A company that contracts to forest-fire services needs an unmanned helicopter. It watches for fires and carries a radio relay over valleys where crews lose contact. The company builds and repairs its own equipment. Two people must be able to unload the machine from a truck at a forest clearing, fit its blades and fly. Worn parts of the drive must come out in the field with hand tools, without taking either the rotor head or the tail apart.

It works in rain, smoke and ash, in air of up to 40 °C, and burns the petrol that the crews already carry. If the engine stops, it must still come down under control. A fire at the engine must not reach the fuel. One switch on the outside must stop everything on the ground, and a broken wire to that switch must stop nothing in flight.

The company supplies the mission equipment, all for 28 V and 540 W together:
- camera turret: 340 mm ball, 32 kg, four M6 on a 220 mm circle, hung with a free view ahead and down
- steered data-link aerial: 310 mm drum, 14 kg, four M6 on an 80 mm square, under the body
- two radios: 210 x 220 mm, 12 and 8 kg

This is a premium product: reliability comes before price. The maker is a small metalworking and assembly shop. It cannot lay up composites, and it can cut gear teeth only straight.

| Target | Value |
|---|---|
| Take-off mass | 500 kg |
| Mission load, with aerials and leads | 75 kg |
| Flight time | 3 h |
| Working height | 2,500 m |
| Limit load in flight | 3.5 g |
| Rotor diameter | at most 7 m |
| Transport size, main blades off | 7.0 x 2.2 x 2.8 m |
| Ground clearance under the equipment | 250 mm |
| Control after generator failure | 15 min |
| Volume | 20 a year |

## Design

**Power sets the rotor**

500 kg is 4,905 N of lift. A 6.3 m rotor sweeps 31.2 m², so at sea level the air goes down at √(4905 / (2 x 1.225 x 31.2)) = 8.0 m/s. That is 39 kW ideal, and 56 kW at a figure of merit of 0.7. At 2,500 m the same sum gives about 64 kW. The tail rotor adds roughly 6 kW, so I need 70 kW up there. That calls for a turbocharged engine. The one I buy gives 300 Nm at 2,390 rpm, which is 75 kW, with 344 Nm at peak.

A rotor at the 7 m limit would save about 6 kW, but the boom would grow by 350 mm with it. I have drawn 6.3 m, but on a hot day the engine falls short, as the check shows. Two coaxial rotors would need no tail rotor, but they double the head, mast and controls, which are the dearest parts. The truck has room for a boom, so I take one main rotor and a tail rotor.

**From engine to mast**

The engine lies low with its flange aft. One ribbed belt on two equal 180 mm pulleys takes the drive up 495 mm to the input shaft. A geared drive would need a separate clutch. The belt is its own clutch: the engine starts with it slack, then a screw actuator tilts the engine down and tightens it. Rated torque needs 300 / 0.09 = 3.3 kN of belt pull. With a strand ratio of five and the belt's own centrifugal tension, the strands must total about 5.9 kN. The actuator's 8 kN, through levers of 505 and 615 mm, gives 6.6 kN, and its screw locks itself. Peak torque needs all of it, so the grip there must be tested, with more pull if the belt slips.

A 700 Nm freewheel sits in the upper pulley. When the engine stops, both rotors keep turning together.

One bevel pair of 15 and 59 teeth brings the mast to 608 rpm and 1,180 Nm. Spiral teeth would run more quietly, but we can cut only straight ones. Module 4.25 with a 42 mm face, in 16MnCr5, is carburised and superfinished. At peak torque the teeth carry 344 / 0.0267 = 12.9 kN. Root and flank stresses are still to be worked out.

The mast is a 55 x 42 mm tube of 42CrMo4. At 1,400 Nm it sees 65 MPa in shear, and up to four times that, 260 MPa, at the edges of its cross holes. Two 12 mm bolts join it to the crown wheel's hub. Torque and 3.5 g of lift together load them to about 120 MPa.

**A head with one hinge**

Two blades on a teetering hub need one bolt, where three blades would need a hinge each. The tip runs at 200 m/s. With a mass moment of about 14.6 kg·m, a blade pulls 14.6 x 63.6² = 59 kN. The spindle's narrowest neck, 33.8 mm, sees 66 MPa. The 16 mm blade bolt alone would see 147 MPa in double shear, and a 12 mm bolt shares the load. The hub's fixed 3 degree cone follows my estimate of how far lift raises the blades.

Without lay-up, a blade becomes an extruded 6061 D-spar with 0.5 mm skins bonded over foam. A brass rod in the nose brings its balance forward to the pitch axis. Bonded 3 mm root plates tie the skins and trailing strip to the bolts.

The swashplate hangs under the gearbox, and two push rods run up inside the mast. Above the tank it would have needed a taller mast and stood in the weather. The price is a pair of rockers at each end. Turning a blade takes about 7 Nm of bearing friction (59 kN x 0.004 x 29.5 mm) and perhaps 30 Nm against its own centrifugal twist at full pitch. On a 92 mm horn that is some 400 N. Each of the three servos gives 60 / 0.055 = 1,090 N.

If a link jams, three servos at their peak of 2 kN each could put up to 3 x 2 / (1 + 92 / 140) = 3.6 kN on a pitch link. Flying needs no more than their rated torque, so their drives are limited to it, which leaves 2.0 kN. That bends the post under the link with 200 Nm at its seat. A 22 mm post with an M12 thread, tightened to 32 kN, would gape there from 32 x 3.5 = 112 Nm. Mine is 30 mm with M16, and at 60 kN it stays shut up to 60 x 4.8 = 290 Nm.

The rockers make the 2.0 kN into 2.0 x 54 / 38 = 2.8 kN on a push rod. Free over its 1.26 m, the rod would buckle at about 0.6 kN, hardly more than full pitch asks. Three guides bonded into the mast's bore divide it into lengths of 316 mm, which hold 9.5 kN. The rockers' arc and the rod ends need some play there, which can add about 210 MPa of bending in a jam. With 48 MPa of thrust that makes about 260 MPa, and even plain S355 steel yields only at 355.

**Tail**

Holding 1,180 Nm at 3.61 m takes 327 N of thrust. A 1,080 mm tail rotor at 3,346 rpm supplies it. Its servo pushes 20 / 0.06 = 333 N against an estimated 90 N, with counterweights on the blades' levers keeping that need low.

The boom is a 135 x 2 mm tube, propped by two struts. The main blades shake everything at 20 Hz. A 48 x 1.5 mm strut, 2.26 m between its joints, rings at about 25 Hz. The 25 mm tail shaft's longest span between its hangers is 791 mm, which puts its critical speed near 6,000 rpm against 2,390.

**Body, fuel and heat**

Two folded beams of 2.5 mm 5052 sheet and a 10 mm 7075 deck carry the gearbox, boom and legs. The tank reaches round the mast, but its fuel centres about 250 mm ahead of it. Burning 75 kg therefore moves the balance aft by 75 x 250 / 500, or some 40 mm, which the cyclic has to trim out. A firewall, shelf, upper wall and floor of titanium stand between it and the engine. Aluminium would melt in a petrol fire.

The radiator stands at the open rear and draws air from the right, away from the exhaust. Its 1.2 kg/s takes 30 kW for a 25 K rise, so 40 °C air leaves at 65 °C.

I take 2 g for a hard landing. The rear legs then carry 3.2 kN each, 450 mm outside their saddles: 328 MPa in a 45 x 3.5 mm tube. 6061 would yield, so the bows are 42CrMo4. The skids are 6061.

**Making twenty a year**

Twenty sets justify neither moulding dies nor forgings. Hubs, cases and grips are machined from solid 7075, and frames are laser-cut and folded. Skins are vacuum-formed ABS, which needs only one-sided tools. The tank is rotation-moulded. Blades, root plates and tailplane have their own extrusion dies, since simple profile dies are cheap. Engine, servos, bearings, radiator and battery are bought.

Looms follow the beams through windows in the ribs. In the boom they run in two 24 mm conduits, clear of the shaft. The stop switch energises relays that open the drives' supplies, so a broken lead cuts nothing.

The frame comes first, then legs and engine. The gearbox, built on the bench with mast, swashplate and deck, drops in from above. Boom, tail, tank, skins and head follow, and the blades go on last. To change the belt, a coupling slides aft and opens a 16 mm gap in the input line. The belt passes through it edgewise.

**Check**

- Take-off mass, 500 kg: to be weighed. I budget 410 kg without fuel, but my parts tally is nearer 425 kg, which would leave 75 kg for fuel. The fire barriers, brake and longer boom still to come will take some of that.
- Mission load, 75 kg: included in that budget, so it depends on the same weighing. Its 540 W is met: all loads together take 2.0 of the generator's 2.5 kW. Bolt patterns and the turret's free view are as asked.
- Flight time, 3 h: to be tested. 65 kW at 0.32 kg/kWh burns 62 kg. Losses, the generator and a reserve must still be added.
- Working height, 2,500 m: missed on hot days, then to be tested. 70 of 75 kW is a thin margin in hover. It leaves out belt and gear losses and the generator's 2 kW, and 40 °C at sea level makes the 70 about 73. The rotor must grow toward 7 m, or the engine's maker must allow more continuous power.
- Limit load, 3.5 g: to be proof-loaded. I have worked only the main sections.
- Rotor, at most 7 m: met, 6.3 m.
- Transport size: met, 6.17 x 1.63 x 2.50 m from pitot tip to tail guard.
- Ground clearance, 250 mm: met, 291 mm under the turret.
- Control after generator failure, 15 min: missed as yet, then to be tested. 71 A at 28 V, fan included, is 78 A at the battery's 25.6 V: 19 minutes from 25 Ah, but over its 75 A rating. The power board must first shed the turret and the relay radio, 330 W, which leaves 65 A and keeps the data link alive.
- Engine fire kept from the fuel: missed. The titanium shields the tank, but the belt's opening in the titanium floor, two openings in the aluminium floor under the engine, the windows in the side beams and the exhaust's opening in the rear frame leave flames a way round it. Titanium must also line the beams, rear frame and lower floor round the engine, with looms, hoses and exhaust sealed in, and hood the belt above the upper floor. The closed bay then needs an air inlet and outlet that open clear of the tank.
- Worn drive parts out in the field: missed in part. The belt change is to be tried, but the freewheel and its bearings come out only with the boom drawn off. The boom must start further aft, behind a removable length of tail shaft, and the deck needs a shallow groove behind the belt's opening, so that the upper pulley slides off with them.
- Cooling in 40 °C air, and descent without power: to be tested.
- Rain, smoke and ash: not shown. The engine's air inlet needs an ash filter, not yet drawn, then spray and dust tests.
- The crews' petrol: the engine's maker has to confirm the grade.
- Stop switch: missed as yet, then to be tested. It cuts the drives, but the blades coast on.
- Unloading and rigging by two people: missed as yet, then to be tested. The skids have lugs for ground wheels, but the wheels are still to be designed. Two people cannot hold some 400 kg on a slope, so a ramp and a braked hand winch must come with them.
- Volume, 20 a year: the processes suit it; cost is not worked out.

The weak spots are mine. Straight teeth will be noisy. There is no rotor brake, so the blades coast on after the stop switch. The input shaft needs one that this switch applies and a broken wire cannot. The blades' first in-plane mode, about 1.3 per turn by a beam estimate, needs a shake test. A main blade on its teeter stop comes within 0.1 m of the tail rotor's disc. The boom must grow by what a blade's bending there asks, still to be worked out; the truck has 0.8 m to spare.

Open points, not yet in the model that follows:
- These hold up its release for flight: fire barriers, rotor brake, longer boom, hot-day power, load shedding, ash filter.
- These hold up delivery: unloading gear, access to the freewheel.

design.py (build123d, millimetres) builds the pieces and their assembly, and ends with product, the parts list, where each made piece names the folder of its shop programs. Its other words: bodies: what moves as one, the first standing still; joins: how the copies of a body hold; joints: a tree, each at 0 in the pose drawn; stops: copies that meet at the end of a range; loops: pins that close a linkage; couples: gears, screws, belts and cables; cables: drawn only; order: each copy with the way it comes from, and how far; show: about six seconds of the product at work; carries: the load of its use; yearly: how many are made in a year; spec: the ratings, loads, sizes and flows of such a product; drives: what moves each axis; balances: it walks, flies, swims or balances. Part 1 of 7:

FILE: design.py
"""Unmanned emergency helicopter of the 500 kg class: x aft, y to its right, z up, the mast at x = 0."""

import math
from collections import namedtuple
from functools import cache

from build123d import *


X, Y, Z = Vector(1, 0, 0), Vector(0, 1, 0), Vector(0, 0, 1)
SIDES = (-1, 1)
PITCH = {3: 0.5, 4: 0.7, 5: 0.8, 6: 1, 8: 1.25, 10: 1.5, 12: 1.75, 14: 2, 16: 2}
CLEAR = {3: 3.4, 4: 4.5, 5: 5.5, 6: 6.6, 8: 9, 10: 11, 12: 13}
FINE = 1.5  # pitch of the lock-nut and spindle threads
SLIP = 0.04  # comes off a shaft that slides into its bore
TIGHT = 0.01  # interference of a bearing's ring: k5 on a shaft, M6 in a housing
RETAINED = 0.03  # play of a ring or pin that is set with retaining compound
CUP_FIT = 0.05  # interference of a tapered bearing's cup in warm aluminium
PULLEY_FIT = 0.02  # interference of the bearings and the keyed freewheel in the upper pulley: N7
PLUG_FIT = 0.08  # interference of a plug
BOND = 0.2  # on the diameter of a bonded joint
GLUE_LINE = 0.15  # between the halves of a fairing, a fin or a side of the pod
FILM = 0.1  # film adhesive in a blade
SPINDLE_PLAY = 0.02  # of a spindle in its socket

# Skin. Rows: x, half width, bottom, widest line, top, fullness below and above
SKIN = 3.8
POD = [(-1580, 14, 932, 945, 960, 2, 2), (-1572, 52, 880, 945, 1005, 2.1, 2), (-1550, 100, 838, 945, 1050, 2.2, 2), (-1500, 162, 797, 945, 1112, 2.4, 2),
       (-1425, 226, 742, 945, 1178, 2.7, 2.1), (-1330, 285, 678, 945, 1232, 3, 2.1), (-1230, 333, 641, 945, 1280, 3.3, 2.2), (-1080, 386, 632, 945, 1340, 3.7, 2.2),
       (-880, 428, 632, 945, 1402, 4, 2.2), (-680, 445, 632, 945, 1462, 4, 2.2), (-400, 445, 632, 945, 1530, 4, 2.2), (0, 445, 632, 945, 1590, 4, 2.2),
       (230, 437, 632, 950, 1605, 4, 2.2), (450, 402, 646, 975, 1605, 3.6, 2.2), (750, 305, 700, 1030, 1556, 2.7, 2.1), (1000, 185, 740, 1090, 1506, 2.4, 2)]
HUMP = [(-860, 110, 1200, 1270, 1350, 3, 2.4), (-795, 160, 1200, 1320, 1462, 3.5, 2.4), (-715, 200, 1200, 1380, 1574, 4, 2.5), (-580, 230, 1200, 1460, 1690, 5, 2.7),
        (-445, 243, 1200, 1520, 1766, 5, 2.9), (-305, 246, 1200, 1555, 1802, 5, 3), (-200, 246, 1200, 1560, 1805, 5, 3), (100, 246, 1200, 1560, 1805, 5, 3),
        (210, 244, 1200, 1555, 1803, 5, 3), (320, 232, 1200, 1520, 1766, 5, 3), (415, 205, 1200, 1460, 1678, 4.5, 3), (480, 170, 1200, 1410, 1598, 4, 3), (545, 120, 1200, 1350, 1490, 3, 2.6)]
BROW = [(-1000, 50, 1230, 1270, 1310, 2, 2), (-950, 85, 1230, 1295, 1380, 2.2, 2.2), (-895, 110, 1230, 1320, 1432, 2.4, 2.4), (-800, 125, 1230, 1335, 1460, 2.4, 2.5), (-680, 125, 1230, 1340, 1475, 2.4, 2.5)]
LOFTS = ((POD, 34), (HUMP, 24), (BROW, 8))  # and how many sections each is lofted through
BLENDS = (12, 8)  # round the hump and round the brow
RIDGE = 1  # along the hump's ridge, for draft
SEAM_Z, SEAM_GAP = 745, 1  # the gaps are filled with flexible sealant
SEAM_X = -430  # each side is formed in two lengths, which are solvent-welded, filled and painted as one
TIE, TIE_SCREW, TIE_X = (36, 16, 6), 11, (-1480, -1300, -1080, -760, -520, -330, 150, 290, 620, 900)  # join the two sides along the spine
SWITCH_X, SWITCH_Z, SWITCH_PITCH, SWITCH_HAT, SWITCH_SLOT = -875, 935, 45, (100, 93, 134), (150, 56)  # on the right side, away from the exhaust
PAINT = 0.15  # filler and paint under the skin's screw heads
CHIN, CHIN_R = [(-1620, 946), (-1480, 946), (-1440, 932), (-1300, 812), (-1140, SEAM_Z)], 80
POD_END = 970
TAIL_EDGE = [(740, SEAM_Z), (880, 865), (942, 1030), (960, 1200), (POD_END, 1330)]
EXHAUST_SLOT = (822, 1155, 200, 62, 69)  # x, z, length, width, slope
MAST_HOLE, FILLER_HOLE, FILLER_X = 100, 84, -183
VENT_X, VENT, VENT_Y = (345, 372, 399, 426, 453), (13, 110), 70
INTAKE, INTAKE_X, INTAKE_Z = (165, 80), 562, (947, 1039, 1131, 1223)  # the radiator's air comes in on the right, away from the exhaust
BELLY_NOTCH = [(325, 332), (472, 332), (520, 270), (760, 142)]  # in plan, each side

# Leg fairings. Rows: run along the leg, tilt of the section, depth ahead of and behind the bow, half thickness
FAIRING = 2
FRONT_FAIRING = [(0, 0, 165, 102, 50), (45, 0, 144, 94, 46), (95, 0, 108, 80, 39), (170, 0, 80, 70, 30), (255, 0, 66, 66, 26.3), (400, 0, 66, 66, 26.3),
                 (505, 20, 68, 68, 27), (610, 55, 73, 73, 30), (713, 90, 80, 80, 34), (810, 90, 86, 86, 36)]
REAR_FAIRING = [(0, 0, 150, 96, 50), (45, 0, 132, 90, 46), (95, 0, 102, 78, 39), (170, 0, 78, 68, 30), (255, 0, 66, 66, 26.3), (440, 0, 66, 66, 26.3),
                (530, 0, 70, 70, 31), (595, 0, 84, 80, 43), (665, 0, 116, 106, 66)]
FAIRING_FOOT, FAIRING_TOP, FAIRING_END = 46, 614, 380

# Fins. Rows: z, leading edge, trailing edge, half thickness
FIN_WALL = 2
UPPER_FIN = [(1455, 3352, 3602, 21), (2051, 3803, 3940, 13)]
LOWER_FIN = [(1395, 3350, 3602, 21), (937, 3699, 3837, 13)]
FIN_TOP, FIN_BOTTOM, FIN_BARREL, FIN_DOME, FIN_NOTCH = 2027, 957, (3345, 3640), 40, 122
TAILPLANE_X, TAILPLANE_SPAN, FIN_PLATE, FIN_PLATE_BOLT = 3865, 560, (44, 76, 4), 28
SPAR_D, SPAR_WALL, SPAR_X, SPAR_SOCKET, SPAR_SWEEP, SCREW_WELL = 18, 3, 3545, 38, (30, 25), 13  # a steel spar in each fin, socketed in the tail cartridge
SOCKET_DEPTH = SPAR_SOCKET + 1.5  # room for the adhesive under each spar
GUARD_D, GUARD_DOWN, GUARD_R, GUARD_BEND, GUARD_ENDS = 12, 415, 440, 77, (70, 55)

# Frame
SHEET, FOLD_R, FLANGE, HAT_FOOT = 2.5, 2.5, 25, 34
FOLD = SHEET + FOLD_R
RIVET_IN = 19  # from the back of a flange to its rivets
BEAM_Y, BEAM_BOTTOM, BEAM_TOP = 300, 665, 1330
FRONT_X, REAR_X, RIB_X, FIREWALL_X = -1130, 430, (-450, 26), -440
FIREWALL, FIREWALL_Z, SHELF, SHIELD = 1, (680, 1085), 2, 0.5  # titanium, its edges sealed: firewall, shelf, upper firewall and fire floor keep the tank out of the engine bay
FIRE_FLOOR_END, HEAT_SHIELD = 425, ((100, 300), (-155, 115))
MEMBER, MEMBER_HALF, MEMBER_BACK, MEMBER_HOLES = (25, 40), 292, 15, (40, 85, 245)  # extruded angles across the tray and the floor, under the heavy units
FLOOR_X, FLOOR_Z = (-810, 325), BEAM_BOTTOM + SHEET
TRAY_X, TRAY_Z, SHELF_X, SHELF_Z, SHELF_LIP = (-1095, -480), 800, (-646, -279), 1120, 1215
DECK_X, DECK_Y, DECK_Z, DECK_TAIL = (-262, 428), 330, 1340, (505, 112)
CASE_SPIGOT = 106  # centres the gear case in the deck
BEAM_WINDOWS = [(-930, 935, 260, 190), (-620, 945, 170, 220), (-160, 1000, 210, 440), (190, 1030, 250, 400)]  # x, z, length, height
DECK_WINDOWS = [(-128, 234, 175, 116), (306, 222, 188, 150)]  # x, y, length, width
BELT_WINDOW = (225, 360, 100)  # long enough behind the pulley to pass the belt
TAB, TAB_HOLE, LANE_Y, LANE_Z = (18, 32), 26, 372, (900, 1020)
RIB, RIB_RIM, RIB_ENDS, RIB_STRUT, RIB_PLAY = 10, 18, (695, 1285), 960, 0.3  # plate ribs stand on the beams and carry the skin
FRONT_TABS, REAR_TABS, RIB_HOLES = (705, 790, 1020, 1270), (729, 800, 1100, 1420), (712, 790, 1040, 1270)

# Landing gear
TRACK, SKID_D, SKID_WALL, SKID_END, SKID_BEND_X, SKID_R, SKID_RISE, SKID_NOSE = 1550, 40, 3, 675, -1175, 160, 40, 75
SKID_Z, SPLAY, LUG_X = SKID_D / 2, 20, 75
BOW_D, BOW_WALL, SHOE_D, SHOE_TOP, SHOE_PIN = 45, 3.5, 60, 36, 68
Bow = namedtuple("Bow", "x z radius")
FRONT_BOW, REAR_BOW = Bow(-700, 607, 170), Bow(378, 655, 140)
SADDLE, SADDLE_HALF, CAP_SCREW = 20, 46, 35
SADDLE_ROWS = {FRONT_BOW: (700, 740), REAR_BOW: (735, 775)}

# Boom
BOOM_Z, BOOM_D, BOOM_WALL, BOOM_X = 1425, 135, 2, 385
TAIL_X, TAIL_CASE = 3610, 88
TAIL_COLLAR, TAIL_FLANGE, TAIL_SPIGOT, SPIGOT_ROWS = 36, 56, 44, (10, 34)
BOOM_END = TAIL_X - TAIL_CASE / 2 - TAIL_COLLAR
SOCKET_X, SOCKET, SOCKET_BOLT = (405, 490), 25, 62
HANGER_X, HANGER = (1060, 1717, 2440, 3231), 18
CONDUIT_D, CONDUIT_R, CONDUIT_AT, CONDUIT_X, CONDUIT_EXIT = 24, 45, (30, 270), (400, 3250), 16  # two tubes keep the leads off the shaft and the hangers in line
COMPASS_X, COMPASS_AT, COMPASS = (1300, 2315), 228, (64, 20, 8)
COLLAR_X, COLLAR, COLLAR_Y, CLAMP_X, CLAMP, CLAMP_TOP, CLAMP_DROP = 2565, 30, 78, (2755, 2845), 20, 82, 138
STRUT_D, STRUT_WALL, STRUT_FOOT, STRUT_DROP, STRUT_PLUG, STRUT_SPACER = 48, 1.5, (442, 664), 34, 35, 30  # a strut rings at 25 Hz, above the blades' 20
POST_HEIGHT = 50
SHAFT_D, SHAFT_WALL, SHAFT_X, SHAFT_BOLT_X = 25, 3, (369, 3495), (381, 3475)
SHAFT_GROUND, SHAFT_BORE, SHAFT_SOCKET = 24.95, 20, 50  # ground to slide through its bearings, reamed in the rear end
COUPLING_D, COUPLING_X, STUB_BOLT_X = 32, (332, 399), 342  # slid aft, it opens a gap of 16, which the belt passes edgewise

# Main gearbox, heights above the floor
Gear = namedtuple("Gear", "module teeth mate face shift")
PINION, CROWN = Gear(4.25, 15, 59, 42, 0.3), Gear(4.25, 59, 15, 42, -0.3)
TAIL_WHEEL, TAIL_PINION = Gear(3, 21, 15, 8, 0), Gear(3, 15, 21, 8, 0)
BACKLASH = 0.2
CASE_BORE, CASE_WALL, CASE_D, CASE_FLOOR, CASE_TOP, CASE_FLAT, CASE_BOLTS = 256, 6, 298, 1352, 1478, 138, 140
LID, LID_BEARING_Z, LID_TOP, TUBE_FOOT, LIFT_SHIM = 10, 1478, 1586, 1516, 1  # the shim is peeled to leave the mast 0.05 of end float
CROWN_BACK, CROWN_WEB, CROWN_PILOT, CROWN_BOLTS, CROSS_BOLT_Z = 1372, 12, 120, 71, (1412, 1446)
CARTRIDGE_D, CARTRIDGE_BOLTS, PINION_BEARING_X, INPUT_END = 86, (44, 31), (131, 178), 353
FOOT_BEARING, LID_BEARING, PINION_BEARING, PULLEY_BEARING = (55, 90, 18), (55, 100, 33.3), (40, 75, 26), (35, 72, 17)
MAST_D, MAST_BORE, TUBE_D, TUBE_WALL, TUBE_TOP, HEAD_TOP = 55, 42, 85, 5, 2130, 2178

# Engine and belt
ENGINE_Z, CRANK_Z, MOUNT_X, ENGINE_FRAME, MOUNT_Y = 930, 855, -340, 24, 274
PULLEY_X, PULLEY_D, PULLEY, RIBS, RIB_PITCH, RIB_DEPTH, RIB_TIP, BELT_BACK = 232, 180, 87, 8, 9.4, 10, 1.2, 5  # ISO 9982 profile PM; a guard and a keeper 5 off the belt's back hold its ribs in when it is slack
FLANGE_PCD, FLANGE_PILOT = 75, 47
TENSIONER_X, TENSIONER_Z, TENSIONER_STROKE, TAKE_UP = 165, (1030, 1300), 20, 6  # drawn with a new belt tight; the take-up is for its stretch

# Rotor head
ROTOR_R, TEETER_Z, UNDERSLING, CONE, TEETER, BLADE_PITCH = 3150, 2370, 60, 3, 12, 7
AZIMUTH = 3 * 360 / CROWN.teeth
HUB_WIDTH, HUB_DEPTH, HUB_APEX, TEETER_BOLT, HEAD_FLATS, HEAD_LENGTH = 104, 90, 26, 16, 66, 72
ROCKER_UP, ROCKER_IN, ROCKER_OUT, ROCKER, ROD_X, FOOT_Z = 95, 38, 54, 24, 14, 1297
HORN_R = ROCKER_IN + ROCKER_OUT
BALL, BALL_D, BALL_RING, EYE, LINK, ROD_END, ROD_D = 12, 12.7, 6.75, 22, 70, 22, 10  # ISO 12240 series K, size 6; 12 over its two spacers
ROD_GUIDE = (15, 24)  # across flats, which let a rod's end pass, and length, which a rod's sleeve always covers
Foil = namedtuple("Foil", "chord thick axis wall spar edge filler")  # the pitch axis and the spar's back, from the nose
MAIN_FOIL = Foil(190, 22, 47.5, 0.5, 70, 14, (16, 40))
TAIL_FOIL = Foil(80, 9.2, 24, 1.2, 34.5, 12, (6, 18))
LIP, LIP_WALL, BLADE_EDGE = 10, 1.8, 2  # the skins lap on the spar's lips
BALANCE_D, BALANCE_AT, BALANCE_LENGTH = 9, 10, 2000  # a brass rod in the nose brings the centre of mass to the pitch axis, at a quarter of the chord
PLANE_FOIL = Foil(150, 16, 45, 2, 45, 18, None)
Hinge = namedtuple("Hinge", "face socket stud nut thread barrel flats lever horn inboard thrust head outboard wall gap across bolts end filler")
DOUBLER, DOUBLER_HALF, DOUBLER_END, ROOT_SHIM, TIP_CAP = 5, 26, 500, 0.5, 3
# Root plates tie both skins and the trailing strip to the bolts; by a beam estimate they lift the first in-plane mode from about 1 to 1.3 a turn
ROOT_PLATE, ROOT_PLATE_END, ROOT_PLATE_MITRE = 3, 950, 60  # its end, on the pitch axis, slants back to the trailing edge
# A main blade pulls 59 kN at 608 rpm, and its lift cones it to the hub's 3 degrees; a tail blade with its grip pulls 21 kN at 3346 rpm
MAIN = Hinge(108, 30, (36, 27), 46, 76, 90, 83, 16, HORN_R, (45, 68, 22), (45, 73, 20), 12, (25, 42, 17), 19, MAIN_FOIL.thick + 2 * (2 * FILM + ROOT_PLATE + DOUBLER + ROOT_SHIM), 70, ((320, 16), (248, 12)), 345, 600)
TAIL = Hinge(52, 12, (16, 17), 20, 40, 50, 45, 10, 42, (20, 32, 16), (20, 35, 10), 6, (12, 24, 13), 7, TAIL_FOIL.thick, 36, ((133, 8), (148, 6)), 158, 200)

# Swashplate
SWASH_Z = FOOT_Z - ROCKER_UP - LINK
LINK_BORE = 16  # for a spherical bearing ISO 12240-1 K, 6 x 16
SWASH_BALL, SWASH_BEARING, SWASH_TRAVEL, STAR_R, STAR_DROP = (20, 42, 25), (60, 85, 13), 12, 140, 23
SERVO_ARM, SERVO_AT, SERVO_TRAY_Z, SERVO_TRAY, PILLAR_R, PILLAR_AT = 55, (180, 60, 300), 1062, 6, 172, 20
TRAY_LOBE = [(160, -25), (228, -5), (228, 115), (150, 115), (64, 100), (56, 184), (8, 184)]
SERVO_R, SERVO_Z, SERVO = STAR_R + SERVO_ARM, SWASH_Z - STAR_DROP + LINK, (56, 110, 145)

# Tail rotor
TAIL_R, TAIL_Y, TAIL_PITCH, TAIL_HUB = 540, -160, 8, 30
TAIL_TEETER, TAIL_TRUNNION, TAIL_CHEEK, TEETER_PIN, GUIDE_AT = 6, (18, 24), (25, 39.8), 10, (12, 17.5)  # half sizes; the pitch links beside the teeter axis give it delta-three
TAIL_AZIMUTH = 3.5 * 360 / TAIL_PINION.teeth
TAIL_BEARING, OUTPUT_BEARING, ROD_BEARING = (25, 47, 12), (20, 42, 12), (8, 22, 11)
TAIL_BEARING_X, OUTPUT_BEARING_Y, TAIL_CASE_Y, TAIL_BORE, TAIL_CROSS_BORE = (32, 88), (40, -88), 45, 70, 56
SLIDER_Y, SLIDER, TAIL_ARM, TAIL_ARM_Z, PRONG, FORK_WEB = 81, 15, 60, 22, 6, (24, 38)  # the arm is a fork, and pushes the slider on the rod's axis
TAIL_WEIGHT = (CLEAR[6], 20, 16)  # bore, outside, length. Two on each grip, square to the chord, cancel four fifths of the blade's centrifugal pitching moment

# Tank and equipment
PAD, PAD_GAP = (30, 180, 8), 6  # foam between the tank and all that holds it takes up the moulding's scatter and swell
TANK_FRONT, TANK_STEP, TANK_FLOOR = SHELF_X[0] + PAD_GAP, SHELF_X[1] - PAD_GAP, SHELF_Z + PAD_GAP
TANK = [(TANK_FRONT, TANK_FLOOR), (TANK_STEP, TANK_FLOOR), (TANK_STEP, 1534), (385, 1534), (385, 1650), (235, 1752), (-330, 1752), (TANK_FRONT, 1570)]
TANK_HALF, TANK_WALL, TANK_R, TANK_BEVEL, TANK_RING = 195, 4, 16, 34, 140
STRAP_X, STRAP, STRAP_R = (-240, 185), (30, 1.5), 56
TANK_TOP, TANK_UNDER = TANK[5][1], TANK[2][1]
TURRET_X, TURRET_Z, TURRET_R, TURRET_D, TURRET_TOP, TURRET_PLATE, GUSSET, GUSSET_Y = -1325, 461, 170, 300, 800, 4, 260, 154
PITOT_ROOT, PITOT_RISE, PITOT = (-1460, 0, 828), 7, 450
DRUM_X, DRUM_D, DRUM_BOTTOM, DRUM_NECK = -375, 310, 349, 140
COOLER_X, COOLER_POSTS, COOLER_PORTS = 20, 150, 90
LOOPS, LOOP_TOP, LOOP_BAR = {"front": (-784, 0), "rear": (295, 200)}, 585, 11
LOOP_TIERS = {"front": [(104, 372, 2, 2), (58, 325, 1, 1)], "rear": [(62, 512, 2, 1), (14, 455, 0, 0), (60, 432, 1, 1)]}  # from the top down: width, bottom, windows across and down
LIGHT, LIGHT_SIZE, LIGHT_BASE = (-270, 821), (92, 32), 3
BOX, BOX_WALL, BOX_FLOOR, BOARD, BOARD_Z, BOARD_HOLES, GLANDS = (150, 200, 50), 4, 4, (120, 160, 1.6), 12, (52, 72), (-54, -18, 18, 54)
BOARD_PROPS = (37, 15)  # bear the screwdriver's push on the terminals
GLAND_D, GLAND_Z, BOBBIN = ((25, 25, 25, 12), (12, 12, 12, 16)), 26, 15  # the flight computer stands on rubber bobbins


# ---------------------------------------------------------------- Ways of building

FLIP = Rot(180, 0, 0)
UP = (Align.CENTER, Align.CENTER, Align.MIN)
DOWN = (Align.CENTER, Align.CENTER, Align.MAX)
CUT = Mode.SUBTRACT


def sin(degrees):
    return math.sin(math.radians(degrees))


def cos(degrees):
    return math.cos(math.radians(degrees))


def tan(degrees):
    return math.tan(math.radians(degrees))


def at(point, way=Z, along=None):
    """A place whose z points along way, and whose x along along."""
    return Location(Plane(point, x_dir=along, z_dir=way))


def way_of(place):
    return Plane(place).z_dir


def around(radius, count, z=0, start=0):
    return [Rot(0, 0, start + 360 * k / count) * Pos(radius, 0, z) for k in range(count)]


def radial(radius, z, angles):
    return [Rot(0, 0, a) * at((radius, 0, z), X) for a in angles]


def corners(dx, dy, z=0):
    return [Pos(i * dx, j * dy, z) for i in SIDES for j in SIDES]


def lifted(places, by):
    return [p * Pos(0, 0, by) for p in places]


def under(places, grip):
    """Where the nuts sit, for bolts at these places."""
    return [p * Pos(0, 0, -grip) * FLIP for p in places]


def offset_along(places, reach):
    return [p * at((reach, 0, 0), X) for p in places]


def mirrored(points):
    """An outline from its right half."""
    return [*points, *((-u, v) for u, v in reversed(points))]


def outline(points, plane=Plane.XY, radius=0):
    with BuildSketch(plane) as s:
        with BuildLine():
            Polyline(*points, close=True)
        make_face()
        if radius:
            fillet(s.vertices(), radius)
    return s.sketch


def section(points, edge=0.5, lead=()):
    """The half section of a turned piece from (diameter, z), its square outside corners chamfered.
    lead: the diameters that enter a fit or a thread; the other edges are then only deburred."""
    ring, out = [Vector(d / 2, z) for d, z in points], []
    turn = sum(a.cross(b).Z for a, b in zip(ring, ring[1:] + ring[:1]))
    for a, b, c in zip(ring[-1:] + ring, ring, ring[1:] + ring[:1]):
        u, v = (a - b).normalized(), (c - b).normalized()
        square = b.X > 0 and abs(u.dot(v)) < 1e-6 and v.cross(u).Z * turn > 0 and (not lead or 2 * b.X in lead)
        out += [b + u * edge, b + v * edge] if edge and square and min((a - b).length, (c - b).length) > 2.5 * edge else [b]
    return outline([(p.X, p.Y) for p in out], Plane.XZ)


def steps(start, *runs):
    """(diameter, z) along a stepped shaft or bore, from runs of (diameter, the z where it ends)."""
    return [p for (d, end), begin in zip(runs, (start, *(z for _, z in runs))) for p in ((d, begin), (d, end))]


def turned(outside, bore=0, edge=0.5, lead=()):
    """The section between an outside and a bore, both listed with z rising; the bore may be one diameter."""
    inside = bore if isinstance(bore, list) else [(bore, outside[0][1]), (bore, outside[-1][1])]
    return section(outside + inside[::-1], edge, lead)


def round_inside(sketch, radius):
    """Rounds the inside corners of a sketch's outline, for the cutter."""
    face = sketch.face()
    ring = [Vector(p) for p in face.outer_wire().vertices()]
    fillet([v for v in sketch.vertices() if Vector(v) in ring and sum(face.is_inside(Vector(v) + Vector(cos(a), sin(a)) * 0.2) for a in range(2, 360, 10)) > 19], radius)


def lever(*eyes, plane=Plane.XY):
    """Two circles (x, radius) on the x axis and the tangents between them, eye to eye along the list."""
    with BuildSketch(plane) as s:
        for (a, r), (b, q) in zip(eyes, eyes[1:]):
            c = (r - q) / (b - a)
            n = math.sqrt(1 - c * c)
            with BuildLine():
                ThreePointArc((a + r * c, r * n), (a - r, 0), (a + r * c, -r * n))
                Line((a + r * c, -r * n), (b + q * c, -q * n))
                ThreePointArc((b + q * c, -q * n), (b + q, 0), (b + q * c, q * n))
                Line((b + q * c, q * n), (a + r * c, r * n))
            make_face()
    return s.sketch


def drill(places, d, depth):
    with Locations(*places):
        Cylinder(d / 2, depth, align=DOWN, mode=CUT)


def pierce(places, d, reach=10):
    with Locations(*places):
        Cylinder(d / 2, 2 * reach, mode=CUT)


def tap(places, d, depth):
    """A blind thread, drilled two pitches deeper."""
    drill(places, d, depth)
    drill(places, d - PITCH[d], depth + 2 * PITCH[d])


def boss(places, d, height):
    with Locations(*places):
        Cylinder(d / 2, height, align=UP)


def block(x, y, z, radius=0, mode=Mode.ADD):
    """A box between the pairs x, y and z, its upright edges rounded."""
    box = Solid.make_box(x[1] - x[0], y[1] - y[0], z[1] - z[0], Plane((x[0], y[0], z[0])))
    add(box.fillet(radius, box.edges().filter_by(Axis.Z)) if radius else box, mode=mode)


def bar(x, half, z, radius, y=0):
    """A box along x, its edges along x rounded."""
    box = Solid.make_box(x[1] - x[0], 2 * half, z[1] - z[0], Plane((x[0], y - half, z[0])))
    add(box.fillet(radius, box.edges().filter_by(Axis.X)))


def flange(a, b, out, up, angle=90, length=FLANGE, t=SHEET, r=FOLD_R):
    """Folds a flange toward up from the edge a to b on the sheet's other face; out points away from the sheet."""
    a, b = Vector(a), Vector(b)
    centre, run = a + up * (r + t), out * cos(angle) + up * sin(angle)
    spoke = [out * sin(angle * f) - up * cos(angle * f) for f in (0, 0.5, 1)]
    outer, inner = ([centre + s * q for s in spoke] for q in (r + t, r))
    tip = [outer[2], outer[2] + run * length, inner[2] + run * length, inner[2]]
    edges = [Edge.make_three_point_arc(*outer), Edge.make_three_point_arc(*inner), Edge.make_line(outer[0], inner[0]), *map(Edge.make_line, tip, tip[1:])]
    add(Solid.extrude(Face(Wire(edges)), b - a))


def hat(half, height, foot, t, top_r, plane):
    """The section of a strip folded over something 2 x half wide and height tall, with a foot on each side."""
    with BuildSketch(plane) as s:
        with BuildLine():
            Polyline(*mirrored([(half + t, height + t), (half + t, t), (half + foot, t), (half + foot, 0), (half, 0), (half, height)]), close=True)
        make_face()
        for u, v, r in ((half, height, top_r), (half + t, height + t, top_r + t), (half + t, t, FOLD_R), (half, 0, FOLD_R + t)):
            fillet([q for q in s.vertices() if abs(abs(q.X) - u) + abs(q.Y - v) < 1e-4], r)
    return s.sketch


def even(rows, count):
    """Rows at even steps, on curves that pass through the given ones and never overshoot them."""
    gaps = [math.hypot(b[0] - a[0], 1.5 * max(abs(v - u) for u, v in zip(a[1:5], b[1:5]))) ** 0.75 for a, b in zip(rows, rows[1:])]
    rates = [[(v - u) / h for u, v in zip(a, b)] for a, b, h in zip(rows, rows[1:], gaps)]
    slopes = [rates[0], *([2 * p * q / (p + q) if p * q > 0 else 0 for p, q in zip(a, b)] for a, b in zip(rates, rates[1:])), rates[-1]]
    out = []
    for i in range(count):
        s, k = i * sum(gaps) / (count - 1), 0
        while k < len(gaps) - 1 and s > gaps[k]:
            s, k = s - gaps[k], k + 1
        t, h = s / gaps[k], gaps[k]
        out.append([(1 + 2 * t) * (1 - t) ** 2 * a + t * (1 - t) ** 2 * h * p + t * t * (3 - 2 * t) * b + t * t * (t - 1) * h * q for a, b, p, q in zip(rows[k], rows[k + 1], slopes[k], slopes[k + 1])])
    return out


def lofted(rings, wall=0):
    """A smooth solid through closed rings of points; with wall, the room inside it."""
    wires, last = [], len(rings) - 1
    for i, ring in enumerate(rings):
        middle, moved = sum(ring, Vector()) / len(ring), []
        square = (ring[0] - middle).cross(ring[len(ring) // 4] - middle).normalized()
        for j, p in enumerate(ring):
            normal = (ring[(j + 1) % len(ring)] - ring[j - 1]).cross(rings[min(i + 1, last)][j] - rings[max(i - 1, 0)][j]).normalized()
            moved.append(p - normal * math.copysign(wall, normal.dot(p - middle)))
        if i in (0, last):
            level = sum(p.dot(square) for p in moved) / len(moved)
            moved = [p + square * (level - p.dot(square)) for p in moved]
        wires.append(Wire([Edge.make_spline(moved, periodic=True, parameters=list(range(len(moved) + 1)))]))
    return Solid.make_loft(wires)


def pod_ring(x, half, bottom, mid, top, below, above):
    points = []
    for a in range(0, 360, 10):
        n, high = (above, top - mid) if cos(a) < 0 else (below, mid - bottom)
        r = (abs(sin(a)) ** n + abs(cos(a)) ** n) ** (-1 / n)
        points.append(Vector(x, half * r * sin(a), mid - high * r * cos(a) + RIDGE * (above - 2) * (a == 180)))
    return points


@cache
def pod_lofts(wall=0):
    """Body, hump and brow."""
    return [lofted([pod_ring(*row) for row in even(rows, count)], wall) for rows, count in LOFTS]


@cache
def pod_faces(wall=0):
    return [loft.faces().filter_by(GeomType.PLANE, reverse=True)[0] for loft in pod_lofts(wall)]


@cache
def on_skin(x, z, side, wall=0):
    """The place on the pod's side at x and z, pointing outward."""
    if side < 0:
        right = on_skin(x, z, 1, wall)
        return at(*(Vector(v.X, -v.Y, v.Z) for v in (right.position, way_of(right))))
    point, normal = max(pod_faces(wall)[0].find_intersection_points(Axis((x, 0, z), Y)), key=lambda hit: hit[0].Y)
    return at(point, normal if normal.Y > 0 else -normal)


def leg_line(bow, run, follow=True):
    """(y, z) on the right leg's centre line, run above the skid's axis; follow: round the bow's bend."""
    straight = (bow.z - SKID_Z) / cos(SPLAY) - bow.radius * tan(45 - SPLAY / 2)
    line = min(run, straight) if follow else run
    turn = min(math.degrees((run - line) / bow.radius), 90 - SPLAY)
    y, z = TRACK / 2 - line * sin(SPLAY), SKID_Z + line * cos(SPLAY)
    return y + bow.radius * (cos(SPLAY + turn) - cos(SPLAY) + math.radians(turn)) - (run - line), z + bow.radius * (sin(SPLAY + turn) - sin(SPLAY))


@cache
def fairing_loft(bow, wall=0):
    rings = []
    for run, tilt, ahead, behind, half in even(FRONT_FAIRING if bow == FRONT_BOW else REAR_FAIRING, 20):
        y, z = leg_line(bow, run, bow == FRONT_BOW)
        across = Vector(0, cos(tilt), sin(tilt))
        rings.append([Vector(0, y, z) + X * (cos(a) * (behind if cos(a) > 0 else ahead)) + across * (half * sin(a)) for a in range(15, 375, 15)])
    return lofted(rings, wall)


@cache
def fin_loft(upper, wall=0):
    root, tip = UPPER_FIN if upper else LOWER_FIN
    rings = []
    for f in (0, 0.25, 0.5, 0.75, 1):
        z, lead, trail, half = (a + (b - a) * f for a, b in zip(root, tip))
        rings.append([Vector(lead + (trail - lead) * (1 - cos(a)) / 2, half * sin(a) * (1 + 0.15 * cos(a)), z) for a in range(40, 400, 10)])
    return lofted(rings, wall)


def foil_height(foil, u):
    """Half thickness at u behind the nose: NACA 0012, with a flat land for the root fittings."""
    f = u / foil.chord
    return min(0.6 * foil.chord * (0.2969 * math.sqrt(f) - 0.126 * f - 0.3516 * f ** 2 + 0.2843 * f ** 3 - 0.1015 * f ** 4) + 0.5 * f, foil.thick / 2)


def aerofoil(foil, hollow=True):
    """A section about its pitch axis, the nose toward +y."""
    land = [u / 2 for u in range(2 * foil.chord) if foil_height(foil, u / 2) == foil.thick / 2]
    point = lambda u, side=1, wall=0: (side * (foil_height(foil, u) - wall), foil.axis - u)
    nose = [land[0] * f * f for f in (0.15, 0.23, 0.32, 0.44, 0.58, 0.78, 1)]
    back = [land[-1] + (foil.chord - land[-1]) * k / 4 for k in range(5)]
    with BuildSketch() as s:
        with BuildLine():
            ThreePointArc(point(nose[0], -1), point(0), point(nose[0]))
            for side in SIDES:
                Line(point(land[0], side), point(land[-1], side))
                for arc in (nose[:3], nose[2:5], nose[4:], back[:3], back[2:]):
                    ThreePointArc(*(point(u, side) for u in arc))
            Line(point(foil.chord, -1), point(foil.chord))
        make_face()
        if hollow:  # behind the solid nose and spar
            along = (foil.spar, 0.5 * foil.chord, 0.68 * foil.chord, foil.chord - foil.edge)
            add(outline([*(point(u, 1, foil.wall) for u in along), *(point(u, -1, foil.wall) for u in along[::-1])]), mode=CUT)
            if foil.filler:
                Rectangle(*(size + BOND for size in foil.filler), mode=CUT)
    return s.sketch


BLADE_SLOPE = math.degrees(math.atan2((MAIN_FOIL.thick - BLADE_EDGE) / 2, MAIN_FOIL.chord - MAIN_FOIL.spar))
UNDER_SKIN = MAIN_FOIL.wall + FILM


def wedge(front, rear, sunk=0):
    """The main blade's section behind its spar, from front to rear and sunk under its outside."""
    return outline(mirrored([(MAIN_FOIL.thick / 2 - (u - MAIN_FOIL.spar) * tan(BLADE_SLOPE) - sunk, MAIN_FOIL.axis - u) for u in (rear, front)]))


def blade_section(spar_only=True):
    """The main blade's D-spar with its two lips, or its whole outline."""
    back = MAIN_FOIL.spar
    with BuildSketch() as s:
        add(aerofoil(MAIN_FOIL, False))
        with Locations((0, MAIN_FOIL.axis - back)):
            Rectangle(2 * MAIN_FOIL.thick, MAIN_FOIL.chord, align=(Align.CENTER, Align.MAX), mode=CUT)
        add(wedge(back, back + LIP, UNDER_SKIN) if spar_only else wedge(back, MAIN_FOIL.chord))
        if spar_only:
            add(wedge(back, back + LIP, UNDER_SKIN + LIP_WALL), mode=CUT)
            Rectangle(*(size + BOND for size in MAIN_FOIL.filler), mode=CUT)
            with Locations((0, MAIN_FOIL.axis - BALANCE_AT)):
                Circle((BALANCE_D + BOND) / 2, mode=CUT)
    return s.sketch


BLADE_CORE = (MAIN_FOIL.spar + LIP + FILM, MAIN_FOIL.chord - MAIN_FOIL.edge - FILM, UNDER_SKIN)
BLADE_STRIP = (MAIN_FOIL.chord - MAIN_FOIL.edge, MAIN_FOIL.chord, UNDER_SKIN)


def pitch_cone(gear):
    """Half angle and slant length. A bevel gear has its apex at the origin and its back toward +z."""
    return math.degrees(math.atan2(gear.teeth, gear.mate)), gear.module * math.hypot(gear.teeth, gear.mate) / 2


def on_cone(gear, height, toe=False):
    """(diameter, z) at the heel or toe, height modules above the pitch cone."""
    angle, length = pitch_cone(gear)
    scale, h = 1 - gear.face / length * toe, (height + gear.shift) * gear.module
    return 2 * scale * (length * sin(angle) + h * cos(angle)), scale * (length * cos(angle) - h * sin(angle))


def tooth_gap(gear):
    """One side of a gap on the heel's back cone, root first: (half width, height above the pitch cone). 20 degree involute."""
    m, radius = gear.module, gear.module * gear.teeth / 2 / cos(pitch_cone(gear)[0])
    base, points = radius * cos(20), []
    involute = lambda r: math.tan(a := math.acos(min(base / r, 1))) - a
    for height in (-0.9, -0.4, 0.1, 0.6, 1.2):
        r = radius + (height + gear.shift) * m
        angle = (math.pi * m / 2 - 2 * gear.shift * m * tan(20) + BACKLASH) / (2 * radius) - involute(radius) + involute(r)
        points.append((max(r, base) * math.sin(angle), r * math.cos(angle) - radius))
    return [(0, points[0][1] - max(0.4 * m, 0.9 * points[0][0])), *points]


def cut_teeth(gear, start):
    """Cuts all gaps, the first at the angle start. The root is one arc and each flank two, and all run toward the apex."""
    angle, length = pitch_cone(gear)
    root, *flank = tooth_gap(gear)
    ways = [Vector(length * sin(angle) + h * cos(angle), w, length * cos(angle) - h * sin(angle)).normalized() for w, h in (*((-w, h) for w, h in flank[::-1]), root, *flank)]
    wires = []
    for reach in (0.85 * length - gear.face, 1.1 * length):
        points = [way * reach for way in ways]
        wires.append(Wire([*(Edge.make_three_point_arc(*points[k:k + 3]) for k in range(0, len(points) - 1, 2)), Edge.make_line(points[-1], points[0])]))
    with PolarLocations(0, gear.teeth, start):
        add(Solid.make_loft(wires, ruled=True), mode=CUT)


def stack(hinge):
    """Along a blade: the grip's mouth, the thrust bearing, the spindle's head, its pilot and the fork."""
    mouth = hinge.face + 6
    thrust = mouth + hinge.nut
    pilot = thrust + hinge.thrust[2] + hinge.head
    return mouth, thrust, thrust + hinge.thrust[2], pilot, pilot + 1 + hinge.outboard[2] + hinge.wall


def link_between(a, b, pin):
    """The place of a link whose x runs from a to b, and whose z lies nearest the pin's way."""
    along = (b - a).normalized()
    return at(a, pin - along * pin.dot(along), along)


# ---------------------------------------------------------------- Where things sit

BEAM_OUT = BEAM_Y + SHEET
FLOOR_TOP = FLOOR_Z + SHEET
BOWS = (FRONT_BOW, REAR_BOW)
HALF_TURN = (Rot(0, 0, 0), Rot(0, 0, 180))


def through_beams(*spots):
    return [at((x, side * BEAM_OUT, z), Y * side) for side in SIDES for x, z in spots]


FLOOR_RIVETS = [Pos(x, side * (BEAM_OUT - RIVET_IN), FLOOR_TOP) for side in SIDES for x in range(-770, 231, 200)]
FRONT_RIVETS = [at((FRONT_X - SHEET, side * (BEAM_OUT - RIVET_IN), z), -X) for side in SIDES for z in (775, 865, 955, 1045)]
REAR_RIVETS = [at((REAR_X + SHEET, side * (BEAM_OUT - RIVET_IN), z), X) for side in SIDES for z in range(740, 1291, 110)]
RIB_SCREWS = {x: under(through_beams(*((x, z) for z in (735, RIB_STRUT, top))), SHEET) for x, top in zip(RIB_X, (SHELF_Z - 45, 1180))}
TRAY_RIVETS = through_beams(*((x, TRAY_Z - RIVET_IN) for x in (-1070, -900, -720, -540)))
SHELF_RIVETS = through_beams(*((x, SHELF_Z - RIVET_IN) for x in (-625, -540, -400, -305)))
FIREWALL_RIVETS = through_beams(*((FIREWALL_X + RIVET_IN, z) for z in (720, 880, 1045)))
FIREWALL_TOP_RIVETS = [Pos(FIREWALL_X + RIVET_IN, y, SHELF_Z) for y in (-170, 0, 170)]
UPPER_WALL_X = SHELF_X[1] + FIREWALL
UPPER_WALL_RIVETS = through_beams(*((UPPER_WALL_X - RIVET_IN, z) for z in (1160, 1220, 1280)))
UPPER_WALL_FOOT_RIVETS = [at((UPPER_WALL_X, y, SHELF_Z + RIVET_IN), X) for y in (-250, -85, 85, 250)]
FIREWALL_GROMMETS = [at((FIREWALL_X, y, z), X) for y, z in ((-60, 1035), (60, 1035), (-35, 900))]
FUEL_GROMMET = at((SHELF_X[1], -250, 1250), X)
FIRE_FLOOR_Z = BEAM_TOP - SHIELD
FIRE_FLOOR_SCREWS = [Pos(x, side * y, FIRE_FLOOR_Z) * FLIP for side in SIDES for x, y in ((-240, 275), (-28, 284), (190, 280), (414, 275))]
FLOOR_GROMMETS = [Pos(x, y, FIRE_FLOOR_Z) for x, y in ((-203, 65), (-100, -250), (290, -225), (352, -215), (352, 215))]
SHIELD_RIVETS = [Pos(x, y, FLOOR_TOP + SHIELD) for x in (HEAT_SHIELD[0][0] + 10, HEAT_SHIELD[0][1] - 10) for y in (HEAT_SHIELD[1][0] + 10, HEAT_SHIELD[1][1] - 10)]
BRACKET_RIVETS = lifted([q for q in through_beams(*((SWITCH_X + i * SWITCH_PITCH, SWITCH_Z + j * (SWITCH_HAT[0] + RIVET_IN)) for i in SIDES for j in SIDES)) if q.position.Y > 0], SHEET)
GUSSETS = [at((FRONT_X - SHEET, side * GUSSET_Y, TURRET_TOP + TURRET_PLATE), Y * side, -X if side > 0 else Z) for side in SIDES]
GUSSET_HOLES = (40, 230)
GUSSET_BACK = [at((FRONT_X, side * GUSSET_Y, TURRET_TOP + TURRET_PLATE + u), X) for u in GUSSET_HOLES for side in SIDES]
GUSSET_FOOT = [at((FRONT_X - SHEET - u, side * GUSSET_Y, TURRET_TOP), -Z) for u in GUSSET_HOLES for side in SIDES]
STIFFENER_Z, STIFFENER_HALF = TURRET_TOP + TURRET_PLATE + GUSSET_HOLES[-1], 268
STIFFENER_ENDS = [at((FRONT_X + SHEET, side * (STIFFENER_HALF - 10), STIFFENER_Z), X) for side in SIDES]
STIFFENER = at((FRONT_X, 0, STIFFENER_Z), X, -Z)
STIFFENER_HOLES, STIFFENER_SCREWS = ([Pos(0, q.position.Y, SHEET) for q in places] for places in (STIFFENER_ENDS, GUSSET_BACK[2:]))
PITOT_PLACE = at(PITOT_ROOT, (-cos(PITOT_RISE), 0, sin(PITOT_RISE)))
PITOT_RIVETS = [Pos(PITOT_ROOT[0] + 28, side * 18, TURRET_TOP + TURRET_PLATE + SHEET) for side in SIDES]
DECK_BOLTS = [Pos(x, side * (BEAM_Y + RIVET_IN), DECK_Z) for side in SIDES for x in range(-235, 386, 62)]

# Skin tabs: the frame's front face, the x of its screws and their heights
TABS = {"front": (FRONT_X - SHEET, FRONT_X + TAB_HOLE, FRONT_TABS), "rear": (REAR_X, REAR_X + TAB_HOLE, REAR_TABS)}
TAB_PLAY = {"front": 1.3, "rear": 1.2}  # at its middle, where the head of a rivet nut fills it


def tab_hole(frame, z, side):
    """On a tab's outer face, just clear of the skin."""
    return on_skin(TABS[frame][1], z, side, SKIN) * Pos(0, 0, -TAB_PLAY[frame])


def tab_holes(*frames):
    return [tab_hole(frame, z, side) for frame in frames for side in SIDES for z in TABS[frame][2]]


SKIN_HOLES = tab_holes(*TABS)
SKIN_SCREWS = [hole for frame in TABS for hole in lifted(tab_holes(frame), SKIN + TAB_PLAY[frame])]
SKIN_SCREWS += lifted([on_skin(x, z, side, SKIN) for x in RIB_X for side in SIDES for z in RIB_HOLES], SKIN)
BELLY_SCREWS = [p for p in SKIN_SCREWS if p.position.Z < SEAM_Z]


def on_roof(point, way, wall=0):
    """Where a line along way leaves the skin, and the skin's normal there."""
    hits = [hit for face, (rows, _) in zip(pod_faces(wall), LOFTS) if rows[0][0] < point.X < rows[-1][0] for hit in face.find_intersection_points(Axis(point, way))]
    spot, normal = max(hits, key=lambda hit: hit[0].dot(way))
    return spot, normal if normal.dot(way) > 0 else -normal


def seam_tie(x):
    """A tie whose corners meet the skin's inside, and its two screws, whose heads meet the outside."""
    spot, normal = on_roof(Vector(x, 0, 0), Z)
    place = at(spot, (normal.X, 0, normal.Z), Y)
    level = lambda u, v, wall: (on_roof((place * Pos(u, v)).position, way_of(place), wall)[0] - spot).dot(way_of(place))
    low, high = min(level(TIE[0] / 2, side * TIE[1] / 2, SKIN) for side in SIDES), level(TIE_SCREW - 4.75, 0, 0)
    return place * Pos(0, 0, low), lifted([place * hole for hole in TIE_HOLES], high)


TIE_HOLES = [Pos(side * TIE_SCREW, 0) for side in SIDES]
TIES, TIE_SCREWS = zip(*map(seam_tie, TIE_X))
TIE_SCREWS = sum(TIE_SCREWS, [])
PANEL_SCREWS = [p for p in SKIN_SCREWS if p.position.Z > SEAM_Z]
PANEL_HOLES = PANEL_SCREWS + TIE_SCREWS
LIGHTS = [at(p.position, way_of(p), X - way_of(p) * way_of(p).X) for p in (on_skin(*LIGHT, side) for side in SIDES)]

SADDLES = {bow: [at((bow.x, side * (BEAM_OUT + SADDLE / 2), bow.z), -Y, X) for side in SIDES] for bow in BOWS}
SADDLE_SCREWS = [at((bow.x + u, side * BEAM_Y, z), Y * -side) for bow in BOWS for side in SIDES for u in (-28, 28) for z in SADDLE_ROWS[bow]]
CAP_SCREWS = [p * at((u * CAP_SCREW, -14, 0), -Y) for bow in BOWS for p in SADDLES[bow] for u in SIDES]
SHOES = [at((bow.x, side * TRACK / 2, SKID_Z), (0, -side * sin(SPLAY), cos(SPLAY)), X * side) for side in SIDES for bow in BOWS]
SHOE_FLATS = 54
SKID_BOLTS = [p * at((0, -SHOE_FLATS / 2, 0), -Y) for p in SHOES]
LEG_BOLTS = [p * at((BOW_D / 2, 0, SHOE_PIN), X) for p in SHOES]
SKID_TIP = (SKID_BEND_X - SKID_R * sin(SKID_RISE) - SKID_NOSE * cos(SKID_RISE), SKID_Z + SKID_R * (1 - cos(SKID_RISE)) + SKID_NOSE * sin(SKID_RISE))
SKID_CAPS = [p for side in SIDES for p in (at((SKID_END, side * TRACK / 2, SKID_Z), X), at((SKID_TIP[0], side * TRACK / 2, SKID_TIP[1]), (-cos(SKID_RISE), 0, sin(SKID_RISE))))]

ENGINE_AXIS = at((0, 0, ENGINE_Z), X, -Z)
MOUNTS = through_beams((MOUNT_X, ENGINE_Z))
MOUNT_BOLTS = [Pos(way_of(p) * 5 + X * 45 * k) * p for p in MOUNTS for k in SIDES]
ENGINE_BOLTS = [at((MOUNT_X - ENGINE_FRAME / 2, side * 95, z), -X) for side in SIDES for z in (CRANK_Z - 70, CRANK_Z + 120)]
PULLEY_WEB = 14
PULLEY_SCREWS = [ENGINE_AXIS * p for p in around(FLANGE_PCD / 2, 6, PULLEY_X + PULLEY_WEB)]
TENSIONER_PINS = [at((TENSIONER_X, -22, z), -Y) for z in TENSIONER_Z]
CLEVIS_SCREWS = [Pos(TENSIONER_X, side * 30, DECK_Z) for side in SIDES]
THROTTLE = Pos(-230, 0, 985)

ROTOR = Rot(0, 0, AZIMUTH)
INPUT = at((0, 0, BOOM_Z), X, -Z)
CASE_SCREWS = [p * FLIP for p in around(CASE_BOLTS, 8, BEAM_TOP, 22.5)]
LID_SCREWS = around(CASE_BOLTS, 8, CASE_TOP + LID, 22.5)
CROWN_SCREWS = around(CROWN_BOLTS, 8, CROWN_BACK + CROWN_WEB)
CROWN_FLATS = 68
CROSS_BOLTS = [ROTOR * at((0, CROWN_FLATS / 2, z), Y) for z in CROSS_BOLT_Z]
CARTRIDGE_HOLES = corners(CARTRIDGE_BOLTS[1], CARTRIDGE_BOLTS[0], CASE_FLAT + 10)
TUBE_SCREWS = radial(52, TUBE_FOOT + 45, range(45, 360, 90))
SIGHT_GLASS, CHIP_PLUG, SPEED_SENSOR = (at((-CASE_FLAT, y, z), -X) for y, z in ((28, 1393), (-28, 1363), (0, 1396)))  # the oil stands over the crown's lowest teeth
BREATHER = Pos(0, 100, CASE_TOP + LID)
SUMP_PORT, JET_PORT = radial(CASE_BORE / 2 + CASE_WALL, 1363, (270,))[0], radial(CASE_BORE / 2 + CASE_WALL, 1440, (315,))[0]
CARTRIDGE_END, CARTRIDGE_NECK = PULLEY_X - 2, 92
FEED_PORT, DRAIN_PORT = radial(CARTRIDGE_NECK / 2, 164, (270,))[0], radial(CARTRIDGE_NECK / 2, 212, (300,))[0]  # between the pinion's bearings, and behind them
OIL_PORTS = [SUMP_PORT, JET_PORT, INPUT * FEED_PORT, INPUT * DRAIN_PORT]
GEAR_PUMP, GEAR_PUMP_SIZE, GEAR_PUMP_HOLES = Pos(35, -240, DECK_Z), (110, 70, 95), corners(40, 22)
GEAR_PUMP_TAILS = [at((-35, 35, 23), Y), at((55, -15, 55), X), at((55, 5, 85), X), at((55, 5, 25), X)]  # from the sump, to the radiator, to the feed, from the drain
GEAR_PUMP_SOCKET = at((-55, -10, 60), -X)
GEAR_PUMP_SCREWS = [GEAR_PUMP * p for p in under(GEAR_PUMP_HOLES, DECK_Z - BEAM_TOP)]
COVER_SCREWS = around(46, 4, PULLEY_X + PULLEY, 67.5)
KEEPER_X, KEEPER_WALL, KEEPER_HALF, KEEPER_BAND, KEEPER_RISE = 212, 1.5, PULLEY_D / 2 + BELT_BACK + 5, 110, 15
KEEPER_SCREWS = [at((KEEPER_X + KEEPER_WALL, side * 45, 850), X) for side in SIDES]

HUB = ROTOR * Pos(0, 0, TEETER_Z)
MAST_HEADS = [HUB, ROTOR * Pos(0, 0, FOOT_Z) * FLIP]
SPINDLE = Pos(0, 0, -UNDERSLING) * Rot(0, 90 - CONE, 0)
SPINDLES = [HUB * turn * SPINDLE for turn in HALF_TURN]
GRIPS = [p * Rot(0, 0, BLADE_PITCH) for p in SPINDLES]
ROCKER_PIVOT = at((ROD_X, ROCKER_IN, ROCKER_UP), X, Y)
ROCKERS = [head * turn * ROCKER_PIVOT for head in MAST_HEADS for turn in HALF_TURN]  # two on top, two at the foot
ROD_BALLS = [p * Pos(-ROCKER_IN, 0, 0) for p in ROCKERS]
ROCKER_BALLS = [p * Pos(ROCKER_OUT, 0, 0) for p in ROCKERS]
HORN_BALLS = [p * Pos(0, HORN_R, ROD_X) * FLIP for p in GRIPS]
SWASH = Pos(0, 0, SWASH_Z)
RING_BALLS = [Pos(0, 0, -LINK) * p for p in ROCKER_BALLS[2:]]
STATIONS = [Rot(0, 0, a) for a in SERVO_AT]
STAR_BALLS = [p * at((STAR_R, -ROD_X, SWASH_Z - STAR_DROP), -Y) for p in STATIONS]
SERVO_ARMS = [p * at((SERVO_R, -ROD_X, SERVO_Z), -Y, -X) for p in STATIONS]
ARM_BALLS = [p * Pos(SERVO_ARM, 0, 0) for p in SERVO_ARMS]
SERVO_HOLES = [Pos(SERVO_R, SERVO[1] / 2, SERVO_TRAY_Z) * p * FLIP for p in corners(18, 42)]
PILLARS = around(PILLAR_R, 3, SERVO_TRAY_Z, PILLAR_AT)
RETAINER_SCREWS = around(48, 4, 8.5, 45)

TAIL_BOX = Pos(TAIL_X, 0, BOOM_Z)
TAIL_INPUT = TAIL_BOX * at((0, 0, 0), -X, Y)
TAIL_OUTPUT = TAIL_BOX * at((0, 0, 0), Y, X)
TAIL_ROTOR = TAIL_BOX * at((0, 0, 0), Y, (cos(TAIL_AZIMUTH), 0, sin(TAIL_AZIMUTH)))
TAIL_CENTRE = TAIL_ROTOR * Pos(0, 0, TAIL_Y)
TAIL_SPINDLES = [TAIL_CENTRE * turn * Rot(0, 90, 0) for turn in HALF_TURN]
TEETER_PINS = [at((0, side * TAIL_TRUNNION[1], 0), Y * side) for side in SIDES]
GUIDE_PINS = [turn * Pos(GUIDE_AT) for turn in HALF_TURN]
SLIDER_BEARING_Y = SLIDER_Y + SLIDER / 2 - ROD_BEARING[2]

SLIDER_SCREWS = [at((i * 11, SLIDER / 2, j * 11), Y) for i in SIDES for j in SIDES]
TAIL_GRIPS = [p * Rot(0, 0, TAIL_PITCH) for p in TAIL_SPINDLES]
WEIGHT_HOLES = [Pos(side * TAIL.horn, 0, TAIL.lever) for side in SIDES]
TAIL_WEIGHTS = [p * q for p in lifted(TAIL_GRIPS, stack(TAIL)[0]) for q in WEIGHT_HOLES]
TAIL_BALL_X, TAIL_BALL_Y = stack(TAIL)[0] - BALL / 2, TAIL.horn * cos(TAIL_PITCH)
TAIL_HORN_BALLS = [p * Pos(0, TAIL.horn, TAIL_BALL_X) * FLIP for p in TAIL_GRIPS]
SPIDER_Y, SPIDER = TAIL_Y + TAIL.horn * sin(TAIL_PITCH) - LINK, 14
SPIDER_BALLS = [TAIL_ROTOR * turn * at((TAIL_BALL_X, TAIL_BALL_Y, SPIDER_Y), X) for turn in HALF_TURN]
TAIL_CASE_HOLES = around(46, 4, TAIL_CASE / 2 + TAIL_FLANGE, 45)
TAIL_CAP_HOLES = around(35, 4, TAIL_CASE_Y + 6, 45)
TAIL_CAPS = [TAIL_OUTPUT, TAIL_OUTPUT * FLIP]
TAIL_SERVO_SCREWS = [at((TAIL_CASE / 2 + 32, y, z), X) for y, z in ((10, 8), (22, -36))]
TAIL_ARM_PLACE = TAIL_BOX * at((TAIL_ARM, SLIDER_Y, TAIL_ARM_Z), Z, -X)

# Links from their first ball to their second. The scissors have a bush in place of the first
LINK_ENDS = [*zip(ROCKER_BALLS[2:], RING_BALLS), *zip(ARM_BALLS, STAR_BALLS), *zip(SPIDER_BALLS, TAIL_HORN_BALLS)]
SCISSORS = (0, 2)
LINKS = [link_between(a.position, b.position, way_of(a)) for a, b in LINK_ENDS]
LINK_EYES = [(k, end) for k in range(len(LINKS)) for end in (0, 1) if end or k not in SCISSORS]
ROD_PAIRS = [*zip(ROD_BALLS[:2], ROD_BALLS[2:]), *zip(ROCKER_BALLS[:2], HORN_BALLS)]  # two push rods, two pitch links
ROD_ENDS = [link_between(a.position, b.position, way_of(pair[0])) for pair in ROD_PAIRS for a, b in (pair, pair[::-1])]
ROD_LENGTHS = [(a.position - b.position).length - 2 * ROD_END for a, b in ROD_PAIRS]
GUIDE_STEP = (ROD_LENGTHS[0] + 2 * ROD_END) / 4  # three guides quarter the push rods' length
ROD_GUIDES = [ROTOR * Pos(0, 0, (TEETER_Z + FOOT_Z) / 2 + k * GUIDE_STEP) for k in (-1, 0, 1)]

BOOM = at((0, 0, BOOM_Z), X, Y)  # along the boom, y up
SOCKET_SCREWS = [Pos(x, side * SOCKET_BOLT, BEAM_TOP) * FLIP for x in SOCKET_X for side in SIDES]
SOCKET_PINCH, COLLAR_PINCH, EAR = at((-18, 96, 0), -X), at((-16, -82, 0), -X), 16
HANGER_HOLES = radial(BOOM_D / 2, 0, (210, 330))
HANGER_SCREWS = [BOOM * Pos(0, 0, x) * p for x in HANGER_X for p in HANGER_HOLES]
FIN_SCREWS = [BOOM * p for row in SPIGOT_ROWS for p in radial(BOOM_D / 2, BOOM_END - row, range(45, 360, 90))]  # boom to tail cartridge; their heads lie in wells of the fin's skin
SOCKET_KEY_SCREW = radial(BOOM_D / 2 + 12, 0, (135,))[0]
CONDUITS = [Pos(CONDUIT_R * cos(a), CONDUIT_R * sin(a)) for a in CONDUIT_AT]
